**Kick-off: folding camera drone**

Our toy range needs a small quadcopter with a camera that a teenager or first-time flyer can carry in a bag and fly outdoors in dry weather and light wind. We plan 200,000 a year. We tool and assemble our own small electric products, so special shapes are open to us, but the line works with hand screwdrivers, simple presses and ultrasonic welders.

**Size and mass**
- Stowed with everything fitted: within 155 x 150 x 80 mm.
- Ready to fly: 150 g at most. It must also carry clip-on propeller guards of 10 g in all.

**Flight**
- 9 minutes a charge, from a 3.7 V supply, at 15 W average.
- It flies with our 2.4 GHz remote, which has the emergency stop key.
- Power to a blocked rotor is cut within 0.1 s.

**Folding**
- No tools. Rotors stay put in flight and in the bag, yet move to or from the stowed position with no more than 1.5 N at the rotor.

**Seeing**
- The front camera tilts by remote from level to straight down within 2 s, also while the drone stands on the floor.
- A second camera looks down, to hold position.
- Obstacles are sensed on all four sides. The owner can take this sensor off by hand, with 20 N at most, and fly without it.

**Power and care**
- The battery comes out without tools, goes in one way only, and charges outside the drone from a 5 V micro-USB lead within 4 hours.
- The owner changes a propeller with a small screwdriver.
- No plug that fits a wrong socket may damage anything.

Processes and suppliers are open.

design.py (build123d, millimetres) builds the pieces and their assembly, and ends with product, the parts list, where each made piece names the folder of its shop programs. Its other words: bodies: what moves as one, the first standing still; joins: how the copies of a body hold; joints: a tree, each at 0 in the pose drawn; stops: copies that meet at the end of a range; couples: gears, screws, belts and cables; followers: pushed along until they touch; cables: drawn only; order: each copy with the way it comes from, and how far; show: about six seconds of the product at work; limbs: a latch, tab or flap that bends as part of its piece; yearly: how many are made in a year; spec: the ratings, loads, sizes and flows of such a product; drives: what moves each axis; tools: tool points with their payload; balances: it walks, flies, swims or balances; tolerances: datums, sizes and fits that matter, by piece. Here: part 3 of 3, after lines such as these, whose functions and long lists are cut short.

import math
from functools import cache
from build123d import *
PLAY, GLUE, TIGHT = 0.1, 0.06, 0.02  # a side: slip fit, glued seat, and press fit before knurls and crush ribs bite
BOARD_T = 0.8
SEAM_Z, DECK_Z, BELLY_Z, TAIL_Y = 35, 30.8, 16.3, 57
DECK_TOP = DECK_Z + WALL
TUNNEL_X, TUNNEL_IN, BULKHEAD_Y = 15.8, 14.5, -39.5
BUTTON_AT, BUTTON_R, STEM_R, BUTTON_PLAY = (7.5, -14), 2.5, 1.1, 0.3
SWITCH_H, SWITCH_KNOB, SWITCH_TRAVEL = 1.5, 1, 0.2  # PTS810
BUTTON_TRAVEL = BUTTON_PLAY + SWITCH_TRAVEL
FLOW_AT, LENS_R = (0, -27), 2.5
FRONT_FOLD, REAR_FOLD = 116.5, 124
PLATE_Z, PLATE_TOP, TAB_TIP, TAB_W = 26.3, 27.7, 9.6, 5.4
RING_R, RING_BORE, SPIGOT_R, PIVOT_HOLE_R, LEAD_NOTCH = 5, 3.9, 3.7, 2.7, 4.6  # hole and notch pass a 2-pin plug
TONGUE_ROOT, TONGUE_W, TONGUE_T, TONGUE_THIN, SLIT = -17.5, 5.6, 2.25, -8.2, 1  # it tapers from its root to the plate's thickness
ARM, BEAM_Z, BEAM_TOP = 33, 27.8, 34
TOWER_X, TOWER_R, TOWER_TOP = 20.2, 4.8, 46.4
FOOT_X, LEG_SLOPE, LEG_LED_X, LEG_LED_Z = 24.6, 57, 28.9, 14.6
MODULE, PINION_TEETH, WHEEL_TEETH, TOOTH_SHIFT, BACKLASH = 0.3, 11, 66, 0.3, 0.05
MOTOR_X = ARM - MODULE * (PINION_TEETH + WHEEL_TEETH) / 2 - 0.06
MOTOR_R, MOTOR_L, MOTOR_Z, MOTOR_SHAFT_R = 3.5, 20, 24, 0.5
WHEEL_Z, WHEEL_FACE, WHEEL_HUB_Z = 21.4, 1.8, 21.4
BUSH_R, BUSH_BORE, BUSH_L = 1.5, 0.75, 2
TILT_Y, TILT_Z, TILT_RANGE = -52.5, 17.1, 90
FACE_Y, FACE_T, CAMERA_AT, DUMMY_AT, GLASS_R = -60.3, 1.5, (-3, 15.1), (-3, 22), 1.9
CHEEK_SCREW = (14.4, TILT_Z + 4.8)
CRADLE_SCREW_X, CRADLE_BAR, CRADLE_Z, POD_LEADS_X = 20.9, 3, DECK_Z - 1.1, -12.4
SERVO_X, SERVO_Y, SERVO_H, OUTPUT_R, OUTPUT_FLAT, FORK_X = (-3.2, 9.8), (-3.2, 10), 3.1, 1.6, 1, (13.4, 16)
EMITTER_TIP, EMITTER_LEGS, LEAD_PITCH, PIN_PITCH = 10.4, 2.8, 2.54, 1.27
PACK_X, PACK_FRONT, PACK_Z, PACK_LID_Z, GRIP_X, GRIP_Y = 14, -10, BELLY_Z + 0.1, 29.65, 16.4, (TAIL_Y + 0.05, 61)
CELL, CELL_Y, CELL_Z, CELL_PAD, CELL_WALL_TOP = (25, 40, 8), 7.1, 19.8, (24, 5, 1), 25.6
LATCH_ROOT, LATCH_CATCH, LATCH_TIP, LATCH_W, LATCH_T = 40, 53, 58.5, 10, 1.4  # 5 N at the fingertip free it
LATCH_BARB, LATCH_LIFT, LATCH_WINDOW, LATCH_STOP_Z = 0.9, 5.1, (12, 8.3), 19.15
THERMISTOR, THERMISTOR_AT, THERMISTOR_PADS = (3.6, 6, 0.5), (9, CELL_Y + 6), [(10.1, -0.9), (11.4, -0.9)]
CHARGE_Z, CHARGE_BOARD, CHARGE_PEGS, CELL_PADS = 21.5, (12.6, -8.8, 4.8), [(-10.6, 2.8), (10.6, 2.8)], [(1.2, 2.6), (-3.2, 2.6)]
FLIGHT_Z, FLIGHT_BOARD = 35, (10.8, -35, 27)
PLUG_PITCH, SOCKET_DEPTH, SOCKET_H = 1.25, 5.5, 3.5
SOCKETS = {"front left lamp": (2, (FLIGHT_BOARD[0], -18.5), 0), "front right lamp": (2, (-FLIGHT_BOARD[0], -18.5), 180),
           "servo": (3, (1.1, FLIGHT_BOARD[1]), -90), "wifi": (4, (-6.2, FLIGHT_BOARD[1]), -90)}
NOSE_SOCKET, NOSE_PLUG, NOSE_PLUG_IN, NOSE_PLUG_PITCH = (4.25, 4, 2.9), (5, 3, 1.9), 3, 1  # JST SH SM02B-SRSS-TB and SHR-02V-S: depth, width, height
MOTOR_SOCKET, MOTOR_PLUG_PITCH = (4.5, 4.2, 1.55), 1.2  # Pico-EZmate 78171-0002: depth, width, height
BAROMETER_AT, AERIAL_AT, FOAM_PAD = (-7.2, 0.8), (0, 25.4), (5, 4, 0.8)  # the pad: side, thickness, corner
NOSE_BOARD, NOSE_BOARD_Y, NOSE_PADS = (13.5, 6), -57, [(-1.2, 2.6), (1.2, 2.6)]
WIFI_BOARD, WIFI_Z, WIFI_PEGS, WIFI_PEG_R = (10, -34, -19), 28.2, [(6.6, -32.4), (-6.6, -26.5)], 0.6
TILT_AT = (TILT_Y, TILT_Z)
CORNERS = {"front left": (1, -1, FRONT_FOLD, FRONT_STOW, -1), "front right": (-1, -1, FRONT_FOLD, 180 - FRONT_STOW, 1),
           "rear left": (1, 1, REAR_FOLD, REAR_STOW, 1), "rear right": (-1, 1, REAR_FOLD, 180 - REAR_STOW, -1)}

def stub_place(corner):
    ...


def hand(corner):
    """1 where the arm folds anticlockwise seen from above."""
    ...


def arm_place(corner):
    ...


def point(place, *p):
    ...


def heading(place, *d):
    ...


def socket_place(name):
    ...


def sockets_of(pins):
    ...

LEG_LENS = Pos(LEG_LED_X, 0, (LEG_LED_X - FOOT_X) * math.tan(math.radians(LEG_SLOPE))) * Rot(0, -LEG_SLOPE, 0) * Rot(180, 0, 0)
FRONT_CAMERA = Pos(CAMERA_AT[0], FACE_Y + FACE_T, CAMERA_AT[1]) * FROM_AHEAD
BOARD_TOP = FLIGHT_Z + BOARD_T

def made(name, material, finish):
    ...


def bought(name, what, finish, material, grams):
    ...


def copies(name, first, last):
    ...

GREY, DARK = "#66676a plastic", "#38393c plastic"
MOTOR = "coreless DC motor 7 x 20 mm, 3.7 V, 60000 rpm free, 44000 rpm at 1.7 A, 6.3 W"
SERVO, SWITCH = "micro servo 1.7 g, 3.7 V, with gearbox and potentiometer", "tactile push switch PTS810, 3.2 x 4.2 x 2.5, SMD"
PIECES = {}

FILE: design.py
for piece in [
    *(made(n, "ABS", GREY) for n in ("Lower shell", "Upper shell", "Belly cover", "Hinge plate A", "Hinge plate B", "Front arm", "Rear arm", "Leg cover", "Camera cradle", "Left cheek", "Right cheek",
                                     "Cheek cap", "Turret tray", "Turret hood", "Battery tray", "Battery lid")),
    *(made(n, "ABS", DARK) for n in ("Power button", "Camera front", "Camera back", "Turret collar")), made("Receiver screen", "ABS", "black plastic"),
    made("Faceplate", "ABS", "#a4a5a8 plastic"), made("Nose lens", "PC", "#f4f4f4 plastic"), made("Turret dome", "PC", DARK), made("Leg lens", "PC", "#e02828 plastic"),
    {"Leg blank": {"folder": "leg_lens", "material": "PC", "finish": GREY}},
    made("Left eye", "ABS", "chrome"), made("Right eye", "ABS", "chrome"), made("Hub cap", "ABS", "chrome"), made("Turret mirror", "ABS", "chrome"),
    made("Propeller A", "PP", GREY), made("Propeller B", "PP", GREY), made("Pinion", "PA6", "white plastic"), made("Spur gear", "acetal (POM)", "white plastic"),
    made("Rotor shaft", "stainless steel 304", "stainless steel"), made("Rotor hub", "acetal (POM)", DARK), *(made(n, "foam", "black foam") for n in ("Foam pad", "Cell pad")),
    *(made(n, "FR4", "green plastic") for n in ("Flight board", "Turret board", "Charge board", "Nose LED board")),
    bought("Bush", "oiled sintered bronze plain bush 1.5 x 3 x 2", "bronze", "sintered bronze", 0.07),
    bought("Motor", MOTOR, "steel", "steel", 2.8), bought("Motor rotor", MOTOR, "steel", "steel", 0.6),
    bought("Tilt servo", SERVO, "black plastic", "ABS", 1.5), bought("Servo output", SERVO, "white plastic", "acetal (POM)", 0.2),
    bought("Power switch", SWITCH, "steel", "PA6", 0.04), bought("Switch knob", SWITCH, "black plastic", "PA6", 0.01),
    bought("Front camera", "1080p camera module 6.5 x 6.5, 2.8 V", "black plastic", "PC", 0.3), bought("Flow camera", "VGA optical flow camera module 6.5 x 6.5, 2.8 V", "black plastic", "PC", 0.3),
    bought("Lens glass", "plano-convex glass lens 3.3 mm", "clear", "glass", 0.01),
    bought("WiFi module", "5 GHz WiFi camera module 20 x 15, 3.7 V 0.8 W", "blue plastic", "FR4", 1.4),
    bought("Leg LED", "3 mm red LED 2 V 10 mA, cropped leads", "red plastic", "PC", 0.08), bought("IR emitter", "3 mm infrared LED 940 nm, 1.3 V 0.03 W, formed leads", "black plastic", "PC", 0.08),
    bought("IR receiver", "infrared receiver 38 kHz, 3 V", "black plastic", "PC", 0.12), bought("Barometer", "BMP280 pressure sensor", "steel", "steel", 0.02),
    bought("Turret plug", "stacking pin header 2 x 4, 1.27 mm", "black plastic", "brass", 0.25), bought("Turret socket", "pin socket 2 x 4, 1.27 mm", "black plastic", "brass", 0.12),
    *(bought(f"Socket {n}-pin", f"1.25 mm right-angle header, {n}-pin", "white plastic", "PA6", 0.03 * n) for n in (2, 3, 4)),
    *(bought(f"Plug {n}-pin", f"1.25 mm keyed crimp plug, {n}-pin", "white plastic", "PA6", 0.02 * n) for n in (2, 3, 4)),
    bought("Nose socket", "JST SH SM02B-SRSS-TB side-entry header, 1 mm, 2-pin, 1 A", "white plastic", "PA6", 0.05), bought("Nose plug", "JST SH SHR-02V-S keyed crimp plug, 1 mm, AWG 30, 1 A", "white plastic", "PA6", 0.03),
    bought("Motor socket", "Pico-EZmate 78171-0002 header, 2-pin, 2.5 A", "white plastic", "PA6", 0.04), bought("Motor plug", "Pico-EZmate 78172-0002 keyed crimp plug, AWG 28, 2.5 A", "black plastic", "PA6", 0.03),
    bought("Contact block", "two-pole blade connector 10 A, plug", "black plastic", "PA6", 0.6), bought("Pack socket", "two-pole blade connector 10 A, socket", "black plastic", "PA6", 0.5),
    bought("USB socket", "micro-USB B socket 5 V", "steel", "steel", 0.25),
    bought("Cell", "lithium polymer battery cell 802540, 3.7 V 0.8 Ah, 15 C", "aluminium", "aluminium", 15.2), bought("Cell thermistor", "10k NTC film thermistor with leads", "orange plastic", "PC", 0.02),
    {"Short screw": {"bought": "TAPPING 1.4x4"}, "Screw": {"bought": "TAPPING 1.4x5"}, "Long screw": {"bought": "TAPPING 1.4x8"}},
]:
    PIECES.update(piece)

# Copies by corner, in the order of CORNERS
NUMBER = {c: k + 1 for k, c in enumerate(CORNERS)}
ARM_COPY = dict(zip(CORNERS, [*copies("Front arm", 1, 2), *copies("Rear arm", 1, 2)]))
PLATE = dict(zip(CORNERS, ["Hinge plate A-1", "Hinge plate B-1", "Hinge plate B-2", "Hinge plate A-2"]))
PROPELLER = dict(zip(CORNERS, ["Propeller B-1", "Propeller A-1", "Propeller A-2", "Propeller B-2"]))
LENS = dict(zip(CORNERS, ["Leg lens-1", "Leg lens-2", "Leg blank-1", "Leg blank-2"]))
CONNECTORS = [f"{pins}-pin-{k + 1}" for pins in (2, 3, 4) for k in range(len(sockets_of(pins)))]
SOCKET_COPIES, PLUG_COPIES = ([*(f"{kind} {n}" for n in CONNECTORS), f"Nose {kind.lower()}-1", *copies(f"Motor {kind.lower()}", 1, 4)] for kind in ("Socket", "Plug"))
UP, DOWN, AHEAD, AFT, LEFT, RIGHT = [0, 0, 1], [0, 0, -1], [0, -1, 0], [0, 1, 0], [1, 0, 0], [-1, 0, 0]
GEAR_RATIO = WHEEL_TEETH / PINION_TEETH
OPEN = {f"{c} fold": CORNERS[c][2] for c in CORNERS}


def put(names, way=None, travel=30):
    step = {"put": [names] if isinstance(names, str) else names}
    return {**step, "from": way, "travel": travel} if way else step


BODIES = {"frame": ["Lower shell-1"], "camera": ["Camera front-1", "Camera back-1", "Faceplate-1", "Front camera-1", "Lens glass-1", "Lens glass-2", "Tilt servo-1"],
          "button": ["Power button-1"], "knob": ["Switch knob-1"], "pack": ["Battery tray-1", "Battery lid-1", "Cell-1", "Cell pad-1", "Cell thermistor-1", "Charge board-1", "Pack socket-1", "USB socket-1"]}
JOINS = [["Left eye-1", "Upper shell-1", "glue"], ["Right eye-1", "Upper shell-1", "glue"], ["Nose LED board-1", "Lower shell-1", "glue"],
         ["Contact block-1", "Flight board-1", "solder"], ["Flow camera-1", "Belly cover-1", "glue"], ["Turret dome-1", "Turret hood-1", "glue"],
         ["Turret mirror-1", "Turret dome-1", "glue"], ["Turret collar-1", "Upper shell-1", "snap"],
         ["Camera front-1", "Camera back-1", "glue"], ["Faceplate-1", "Camera front-1", "glue"], ["Front camera-1", "Faceplate-1", "glue"], ["Tilt servo-1", "Camera back-1", "glue"],
         ["Lens glass-1", "Front camera-1", "glue"], ["Lens glass-3", "Flow camera-1", "glue"],  # each module is bought with this glass in it
         ["Lens glass-2", "Faceplate-1", "glue"],  # an ornament, with no camera behind it
         ["Cheek cap-1", "Camera cradle-1", "glue"], ["Cheek cap-2", "Camera cradle-1", "glue"],
         *([n, "Turret board-1", "solder"] for n in (*copies("IR emitter", 1, 4), "IR receiver-1", "Turret plug-1")),
         *([n, "Flight board-1", "solder"] for n in ("Turret socket-1", "Barometer-1", "Power switch-1", *SOCKET_COPIES)),
         ["Turret plug-1", "Turret socket-1", "press"], *([*pair, "press"] for pair in zip(PLUG_COPIES, SOCKET_COPIES)),  # held by their sprung contacts, and pulled out by hand
         ["Cell-1", "Battery tray-1", "glue"], ["WiFi module-1", "Lower shell-1", "glue"], ["Foam pad-1", "Upper shell-1", "glue"],  # double-sided tape
         ["Cell pad-1", "Battery tray-1", "glue"], ["Cell thermistor-1", "Cell-1", "glue"],  # adhesive tape
         ["Charge board-1", "Battery tray-1", "glue"], ["Pack socket-1", "Charge board-1", "solder"], ["USB socket-1", "Charge board-1", "solder"],
         ["Battery lid-1", "Battery tray-1", "weld"]]  # by ultrasound, on a rim drawn flat as after welding
JOINTS = [{"name": "camera tilt", "type": "hinge", "on": "frame", "moves": "camera", "at": [0, *TILT_AT], "axis": LEFT, "range": [0, TILT_RANGE]},
          {"name": "power button", "type": "slide", "on": "frame", "moves": "button", "at": [*BUTTON_AT, BELLY_Z], "axis": UP, "range": [0, BUTTON_TRAVEL]},
          {"name": "switch", "type": "slide", "on": "frame", "moves": "knob", "at": [*BUTTON_AT, FLIGHT_Z - SWITCH_H], "axis": UP, "range": [0, SWITCH_TRAVEL]},
          {"name": "pack", "type": "slide", "on": "frame", "moves": "pack", "at": [0, TAIL_Y, PACK_Z], "axis": AFT, "range": [0, TAIL_Y - PACK_FRONT], "comes_out": True,
           "after": {"pack latch": LATCH_LIFT}, "holds_by": ["Battery tray-1", "Belly cover-1"]}]
STOPS = [{"joint": "power button", "at": 0, "between": ["Power button-1", "Belly cover-1"]}, {"joint": "power button", "at": BUTTON_TRAVEL, "between": ["Power button-1", "Switch knob-1"]},
         *({"joint": "switch", "at": at, "between": ["Switch knob-1", "Power switch-1"]} for at in (0, SWITCH_TRAVEL)),
         {"joint": "pack", "at": 0, "between": ["Battery tray-1", "Lower shell-1"]}]
DRIVES = [{"joint": "camera tilt", "by": ["Servo output-1", "Tilt servo-1"], "rated": 0.005, "peak": 0.012, "speed": 60}]
LIMBS = [{"name": "pack latch", "of": "Battery tray-1", "box": [[-(LATCH_W + SLIT) / 2, LATCH_ROOT + 0.5, PACK_Z - 2], [(LATCH_W + SLIT) / 2, LATCH_TIP + SLIT / 2, PACK_Z + LATCH_T + 0.3]],
          "at": [0, LATCH_ROOT + 0.5, PACK_Z + LATCH_T / 2], "axis": LEFT, "range": [0, LATCH_LIFT]}]
FOLLOWERS = [{"joint": "switch", "between": ["Switch knob-1", "Power button-1"], "toward": -1}]
COUPLES, ARM_STEPS = [], []

for c, k in NUMBER.items():
    fold, place, lamp = CORNERS[c][2], arm_place(c), [f"Leg LED-{k}"] if CORNERS[c][1] < 0 else []
    bushes, cover_screws, ahead = copies("Bush", 2 * k - 1, 2 * k), copies("Short screw", 2 * k - 1, 2 * k), c.replace("rear", "front")
    arm, hub, hub_screw = ARM_COPY[c], f"Rotor hub-{k}", f"Short screw-{12 + k}"
    BODIES[f"{c} arm"] = [arm, f"Leg cover-{k}", LENS[c], f"Motor-{k}", *lamp, *bushes, *cover_screws]
    BODIES[f"{c} rotor"] = [f"Rotor shaft-{k}", f"Spur gear-{k}", hub, PROPELLER[c], hub_screw, f"Hub cap-{k}"]
    BODIES[f"{c} motor"] = [f"Motor rotor-{k}", f"Pinion-{k}"]
    # The motor sits in crush ribs, over a rib of the leg cover; each bush lies between its shoulder and a hub; wheel and hub sit on knurls.
    JOINS += [*([n, arm, "press"] for n in (*bushes, f"Motor-{k}")), *([n, f"Leg cover-{k}", "glue"] for n in lamp), [LENS[c], f"Leg cover-{k}", "glue"],
              [f"Pinion-{k}", f"Motor rotor-{k}", "press"], [f"Spur gear-{k}", f"Rotor shaft-{k}", "press"], [hub, f"Rotor shaft-{k}", "press"], [f"Hub cap-{k}", PROPELLER[c], "press"]]
    JOINTS += [{"name": f"{c} fold", "type": "hinge", "on": "frame", "moves": f"{c} arm", "at": point(place, 0, 0, BEAM_TOP), "axis": [0, 0, -hand(c)], "range": [0, fold],
                "holds_by": [PLATE[c], arm], **({} if lamp else {"after": {f"{ahead} fold": FRONT_FOLD, f"{ahead} rotor": 60 * CORNERS[c][0]}})},  # the front arms open first, and their blades swing aside
               {"name": f"{c} rotor", "type": "hinge", "on": f"{c} arm", "moves": f"{c} rotor", "at": point(place, ARM, 0, TOWER_TOP), "axis": UP,
                "after": OPEN},  # it turns all round only with the arms open; folded, nothing locks it, and it freewheels until it meets a blade
               {"name": f"{c} motor", "type": "hinge", "on": f"{c} arm", "moves": f"{c} motor", "at": point(place, MOTOR_X, 0, MOTOR_Z), "axis": UP}]
    STOPS += [{"joint": f"{c} fold", "at": at, "between": [arm, "Lower shell-1"]} for at in (0, fold)]
    COUPLES.append({"follows": f"{c} motor", "drive": f"{c} rotor", "ratio": -GEAR_RATIO, "between": [f"Pinion-{k}", f"Spur gear-{k}"]})
    DRIVES.append({"joint": f"{c} rotor", "by": [f"Motor-{k}", f"Motor rotor-{k}"], "rated": 0.0035, "peak": 0.005, "speed": 44000})  # hover: 5900 rpm, 3 mN m; full throttle: 7300 rpm, 4.7 mN m, 0.45 N
    LIMBS.append({"name": f"{c} detent", "of": PLATE[c], "box": [[TONGUE_ROOT + 0.5, -(TONGUE_W + SLIT) / 2, PLATE_Z - 1], [SLIT / 2 - RING_BORE, (TONGUE_W + SLIT) / 2, BEAM_Z + 2]],
                  "at": point(stub_place(c), TONGUE_ROOT + 0.5, 0, PLATE_Z + TONGUE_T / 2), "axis": heading(stub_place(c), *AFT), "range": [0, 4.2]})
    FOLLOWERS.append({"joint": f"{c} detent", "between": [f"{c} detent", arm], "toward": -1})
    ARM_STEPS += [{"group": f"{c} arm", "steps": [
        put(arm), put(bushes[0], DOWN, 12), put(bushes[1], UP, 8),
        {"group": f"{c} motor", "steps": [put([f"Motor-{k}", f"Motor rotor-{k}"]), put(f"Pinion-{k}", DOWN, 6)]}, put(f"@{c} motor", DOWN),
        {"group": f"{c} gear", "steps": [put(f"Rotor shaft-{k}"), put(f"Spur gear-{k}", UP, 36)]}, put(f"@{c} gear", DOWN, 34), put(hub, UP, 8),
        {"group": f"{c} leg", "steps": [put(f"Leg cover-{k}"), *(put(n, UP, 25) for n in lamp), put(LENS[c], heading(place * LEG_LENS, 0, 0, 1), 14)]}, put(f"@{c} leg", DOWN, 14),
        put(cover_screws, DOWN, 32)]}, put(f"@{c} arm", DOWN, 34), put(PLATE[c], DOWN, 30), put(copies("Screw", 3 * k - 2, 3 * k), DOWN, 32)]

ORDER = [
    put("Lower shell-1"), *ARM_STEPS,
    {"group": "camera", "steps": [
        put("Camera cradle-1"),
        {"group": "pod", "steps": [
            put("Camera back-1"), put(["Tilt servo-1", "Servo output-1"], AHEAD, 16), put("Camera front-1", AHEAD, 12),
            {"group": "face", "steps": [put("Faceplate-1"), put("Front camera-1", AFT, 6), put(["Lens glass-1", "Lens glass-2"], AHEAD, 4)]}, put("@face", AHEAD, 8)]},
        put("@pod", AHEAD, 20), put(["Left cheek-1", "Right cheek-1"], AHEAD, 12), put(copies("Screw", 27, 28), AHEAD, 14), put("Cheek cap-1", LEFT, 8), put("Cheek cap-2", RIGHT, 8)]},
    put("@camera", DOWN, 34), put(copies("Screw", 25, 26), DOWN, 34), put("WiFi module-1", DOWN, 36),
    {"group": "flight board", "steps": [
        put("Flight board-1"), put(["Barometer-1", "Turret socket-1", *SOCKET_COPIES], UP, 8), put(["Power switch-1", "Switch knob-1"], DOWN, 6), put("Contact block-1", DOWN, 6)]},
    put("@flight board", UP, 24), put(copies("Short screw", 9, 12), UP, 20), put(["Nose LED board-1", "Nose lens-1"], UP, 20),
    # Each plug comes crimped on its leads, which are laid in with the arms, the camera, the WiFi module and the nose board
    *({"put": [f"Plug {pins}-pin-{k + 1}"], "path": [heading(socket_place(n), 3.4, 0, 0), [0, 0, 16]]} for pins in (2, 3, 4) for k, n in enumerate(sockets_of(pins))),
    {"put": ["Nose plug-1"], "path": [heading(socket_place("nose"), NOSE_PLUG_IN + 0.4, 0, 0), [0, 0, 16]]}, put(copies("Motor plug", 1, 4), UP, 16),
    {"group": "upper shell", "steps": [put("Upper shell-1"), put(["Left eye-1", "Right eye-1"], UP, 10), put("Foam pad-1", DOWN, 10)]}, put("@upper shell", UP, 24), put(copies("Screw", 13, 18), DOWN, 40),
    put("Power button-1", DOWN, 36),
    # The flow camera's lead is plugged in while the cover lies beside the tunnel, and folds into a loop as it shuts
    {"group": "belly", "steps": [put("Belly cover-1"), put("Flow camera-1", UP, 8), put("Lens glass-3", DOWN, 5)]}, put("@belly", DOWN, 22), put(copies("Screw", 19, 24), DOWN, 22),
    {"group": "turret", "steps": [
        put("Turret hood-1"), {"group": "dome", "steps": [put("Turret dome-1"), put("Turret mirror-1", DOWN, 6)]}, put("@dome", DOWN, 18),
        {"group": "turret board", "steps": [put("Turret board-1"), put(copies("IR emitter", 1, 4), UP, 12), put("Receiver screen-1", UP, 12), put("IR receiver-1", UP, 12), put("Turret plug-1", DOWN, 6)]},
        put("@turret board", DOWN, 16), put("Turret tray-1", DOWN), put("Turret collar-1", DOWN, 22), put(copies("Long screw", 1, 2), DOWN, 28)]},
    put("@turret", UP, 24),
    put(list(PROPELLER.values()), UP, 28), put(copies("Short screw", 13, 16), UP, 18), put(copies("Hub cap", 1, 4), UP, 18),
    {"group": "battery", "steps": [
        put("Battery tray-1"), {"group": "charge board", "steps": [put("Charge board-1"), put(["Pack socket-1", "USB socket-1"], UP, 8)]},
        put("@charge board", UP, 12), put("Cell pad-1", UP, 12), put("Cell-1", UP, 14), put("Cell thermistor-1", UP, 6), put("Battery lid-1", UP, 14)]},
    put("@battery", AFT, 90)]

# Rails and leads
# VBAT, 3.0 to 4.2 V, 4 A in hover and 7 A at full throttle: cell, two leads, protection on the charge board, pack socket, contact block, flight board.
#   Each motor, 1.7 A at full throttle: a low-side MOSFET with its diode; a 2.5 A plug; a pair of AWG 28 leads through tower, beam, pivot and stub.
#   The front and the rear pair each return through a 10 milliohm shunt: the processor stops the motors within 50 ms when a blocked rotor draws its 5 A.
#   Leg LEDs and nose LEDs, 70 mA: a MOSFET; a pair through each front arm, each behind its resistor on a 1.25 mm plug, and a pair to the nose board on a 1 mm plug.
#   Tilt servo and WiFi module, 0.35 A: a MOSFET; three leads and a four-core cable. The WiFi module feeds both cameras through their own leads.
# 2.8 V, 60 mA: regulator on the flight board, held on by the power button and then by the processor; sensors, radio, and the turret through its plug.
# VBUS, 5 V, 0.3 A: USB socket to the charger in the pack, which reads a thermistor on the cell through two leads.
# The stop key is on the remote; pulling the pack is the hard disconnect.
LEAD_D, MOTOR_LEAD_D, PITCH = 0.6, 0.7, 0.8
COLOURS = {-1: ("red plastic", "blue plastic"), 1: ("white plastic", "black plastic")}


def way(body, place, *stations):
    """Stations of a lead: x, y, z and its direction there."""
    return [[body, point(place, *s[:3]), heading(place, *Vector(*s[3:]).normalized())] for s in stations]


def into_plug(name, pin, approach=2.0):
    y = (pin - (SOCKETS[name][0] - 1) / 2) * PLUG_PITCH if pin is not None else 0
    return way("frame", socket_place(name), (1.2 + approach, y, SOCKET_H / 2, -1, 0, 0), (1.2, y, SOCKET_H / 2, -1, 0, 0))


def into_nose_plug(pin):
    x, y, z = NOSE_PLUG[0] - NOSE_PLUG_IN, (pin - 0.5) * NOSE_PLUG_PITCH, NOSE_SOCKET[2] / 2
    return way("frame", socket_place("nose"), (x + 2, y, z, -1, 0, 0), (x, y, z, -1, 0, 0))


def into_motor_plug(c, pin):
    y, z = (pin - 0.5) * MOTOR_PLUG_PITCH, MOTOR_SOCKET[2] - 0.55
    return way("frame", socket_place(c), (1.5, y, z, -1, 0, 0), (0, y, z, -1, 0, 0))


def through_fold(c, k, lamp, lane, pin):
    """From the beam, up beside the pivot's post midway between the arm's two stops, along the stub and through the hull's wall to the board."""
    (side, end), h, y = CORNERS[c][:2], hand(c), (k - 0.5) * PITCH
    rank = 2 * lamp + (k if h > 0 else 1 - k)
    low, high, v = 30.4 + 0.9 * (not lamp), 36.3 - 0.65 * lamp, h * lane
    rise, out = Vector(2.15, 0).rotate(Axis.Z, 35 + 20 * rank), h * (2.7 - 0.7 * (rank % 2))
    inner = way(f"{c} arm", arm_place(c), (15, y, low, -1, 0, 0), (RING_R - 0.5, y, low, -1, 0, 0))
    outer = way("frame", stub_place(c), (rise.X, h * rise.Y, 33.7, 0, 0, 1), (-1.7, out, high, -1, 0, 0), (-5, out * 0.9, high, -1, -h * 0.2, 0), (-13, v, 33.2, -1, 0, 0), (-20 if end < 0 else -29, v, 33.2, -1, 0, 0))
    turn = (side * (18.6 + lane), -29, 35.6, 0, 1, 0.35) if end < 0 else (side * (10.6 - lane / 2), 34 + lane / 2, 35.6, -side, 0.1, 0.6)
    return inner + outer + way("frame", Location(), turn) + (into_plug(f"{c} lamp", pin, 1) if lamp else into_motor_plug(c, pin))


def cable(d, finish, *ways):
    return {"d": d, "finish": finish, "through": [station for w in ways for station in w]}


CABLES = []
for c in CORNERS:
    body, place, top, shaft_x, (side, end) = f"{c} arm", arm_place(c), MOTOR_Z + MOTOR_L, TOWER_X - 3.1, CORNERS[c][:2]
    for k, y in enumerate((-PITCH / 2, PITCH / 2)):
        pin = k if side > 0 else 1 - k  # the first pin of every motor and lamp plug is the socket's plus
        CABLES.append(cable(MOTOR_LEAD_D, COLOURS[CORNERS[c][4]][pin], way(body, place, (MOTOR_X + 0.6, y, top, -1, 0, 0.6), (shaft_x + 2, y, top + 0.8, -1, 0, 0), (shaft_x, y, top - 1.2, 0, 0, -1), (shaft_x, y, 33.4, 0, 0, -1)),
                            through_fold(c, k, False, (k - 1.5) * PITCH if end < 0 else y, pin)))
        if end < 0:
            CABLES.append(cable(LEAD_D, ("yellow plastic", "black plastic")[pin],
                                way(body, place, (LEG_LED_X, math.copysign(LEAD_PITCH / 2, y), LEG_LED_Z + 2.6, -1, 0, 0.5), (shaft_x + 3, y, 19, -1, 0, 0), (shaft_x + 0.1, y, 22, 0, 0, 1), (shaft_x + 0.1, y, 28.3, 0, 0, 1)),
                                through_fold(c, k, True, (k + 0.5) * PITCH, pin)))
HERE, POD_EXIT = Location(), -CHEEK_SCREW[0] - 0.4
for k, (x, z) in enumerate(NOSE_PADS):
    CABLES.append(cable(LEAD_D, ("red plastic", "black plastic")[k], way("frame", HERE, (x, NOSE_BOARD_Y + BOARD_T, DECK_TOP + z, 0, 1, 0)), into_nose_plug(k)))
for k, (x, y) in enumerate(CELL_PADS):
    CABLES.append(cable(1.2, ("black plastic", "red plastic")[k], way("pack", HERE, (x, CELL_Y, CELL_Z + 7.2, 0, -1, 0), (x, y, CHARGE_Z + BOARD_T, 0, 0, -1))))
for k, (x, y) in enumerate(THERMISTOR_PADS):
    CABLES.append(cable(0.4, "black plastic", way("pack", HERE, (THERMISTOR_AT[0] + k - 0.5, THERMISTOR_AT[1] - THERMISTOR[1] / 2, CELL_Z + CELL[2] + 0.25, 0, -1, 0),
                                                  (x - 1, CELL_Y - 2, CELL_Z + CELL[2] + 0.25, 0.2, -1, 0), (x, y, CHARGE_Z + BOARD_T, 0, 0, -1))))


def out_of_pod(dz):
    """Through the right trunnion and cheek, and the notch in the bulkhead."""
    return way("camera", HERE, (-10.5, TILT_Y - 0.3, TILT_Z + dz, -1, 0, 0)) + way("frame", HERE, (POD_EXIT, TILT_Y + 3.6, TILT_Z + dz, 0, 1, 0), (POD_EXIT, TILT_Y + 6.8, TILT_Z + dz, 0.1, 1, 0),
                                                                                   (POD_LEADS_X, BULKHEAD_Y - 0.5, 17.7 + dz, 0, 1, 0), (POD_LEADS_X, BULKHEAD_Y + 2, 17.7 + dz, 0, 1, 0))


CABLES += [
    cable(0.9, "black plastic", way("camera", HERE, (CAMERA_AT[0] - 2, FACE_Y + FACE_T + 2.4, TILT_Z - 0.8, -0.6, 1, 0)), out_of_pod(-0.8), way("frame", HERE, (-6.5, -30, WIFI_Z - 1.2, 0, 0, 1))),
    *(cable(0.5, colour, way("camera", HERE, (SERVO_X[0], TILT_Y + 1, TILT_Z + off, -1, 0, 0)), out_of_pod(off),
            way("frame", HERE, (-8, -33.2, 19 + off, 1, 0, 0.3), (-2.4 - off, -35.6, 25, 0, -0.4, 1), (-2.4 - off, -36.8, DECK_Z + 0.5, 0, -0.4, 1), (-1.6 - off / 2, -42.6 - off, 35.6, 0.5, 0, 1)), into_plug("servo", k))
      for k, (off, colour) in enumerate(((0, "orange plastic"), (0.55, "red plastic"), (1.1, "black plastic")))),
    cable(0.8, "grey plastic", way("frame", HERE, (1.5, WIFI_BOARD[1], WIFI_Z + BOARD_T / 2, 0, -1, 0.8), (1.5, -37, DECK_Z + 1, 0, -1, 1), (-1.4, -47, 34.6, -1, 0, 0.3)), into_plug("wifi", None)),
    cable(0.6, "orange plastic", way("frame", HERE, (*FLOW_AT, BELLY_Z + 2.7, 0, 0, 1), (3.5, -29, 22.5, 1, 0, 0), (8, -25, 22.5, 0, 1, 0), (3, -20, 22.5, -1, 0.2, 0),
                                     (-8, -18.5, 22.5, -1, 0, 0), (-11, -21, 22.5, 0, -1, 0), (-8.8, -23, 23.5, 1, 0, 0.5), (-6.5, -23, WIFI_Z - 1.2, 0, 0, 1))),
    cable(0.5, "white plastic", way("frame", HERE, (*AERIAL_AT, BOARD_TOP, 0, 0.5, 1), (0, 30, 38, 0, 1, 0), (0, 53, DECK_TOP + 0.25, 0, 1, 0))),  # 2.4 GHz aerial; its end is free
    cable(0.8, "grey plastic", way("frame", HERE, (9.3, -20, WIFI_Z, 0, 0, -1), (12.6, -27, BELLY_Z + 0.4, 0, -1, -0.1)))]  # WiFi aerial; its end is free

AS_STOWED = {f"{c} rotor": hand(c) * CORNERS[c][2] for c in CORNERS}  # the propellers keep their heading while the arms open


def spun(turns):
    return {f"{c} rotor": AS_STOWED[f"{c} rotor"] + CORNERS[c][4] * 360 * turns for c in CORNERS}


# Smooth press fits stay tight over their whole band: the pinion on the motor's shaft, and the bushes and the motor in the arm
ARM_SEATS = [{"at": [ARM + BUSH_R - TIGHT, 0, MOTOR_Z + BUSH_L / 2], "size": [-0.035, 0.035]},
             {"at": [MOTOR_X + MOTOR_R - 2 * TIGHT, 0, BEAM_TOP], "size": [-0.045, 0.045]}]
TOLERANCES = {"Pinion": {"features": [{"at": [0, 0, WHEEL_Z + WHEEL_FACE / 2], "size": [-0.05, 0.01]}]}, "Front arm": {"features": ARM_SEATS}, "Rear arm": {"features": ARM_SEATS}}

product = {
    "name": "Folding camera quadcopter toy drone", "yearly": 200000, "pieces": PIECES, "bodies": BODIES, "joins": JOINS, "joints": JOINTS, "stops": STOPS,
    "couples": COUPLES, "limbs": LIMBS, "followers": FOLLOWERS, "drives": DRIVES, "cables": CABLES, "order": ORDER, "tolerances": TOLERANCES, "balances": True,
    "tools": [{"on": "Front camera-1", "at": point(FRONT_CAMERA, 0, 0, 1.5), "payload_kg": 0}],
    "show": [{"move": {**OPEN, **AS_STOWED}, "seconds": 1.6}, {"move": {"power button": BUTTON_TRAVEL}, "seconds": 0.2}, {"move": {"power button": 0}, "light": True, "seconds": 0.3},
             {"move": {**spun(3), "camera tilt": TILT_RANGE}, "light": True, "seconds": 2, "steady": True}, {"move": {**spun(6), "camera tilt": 0}, "light": True, "seconds": 2, "steady": True}],
    "spec": {"grams": 125, "volts": 3.7, "watts": 15, "run_hours": 0.15, "use": "toy, outdoor"},
}
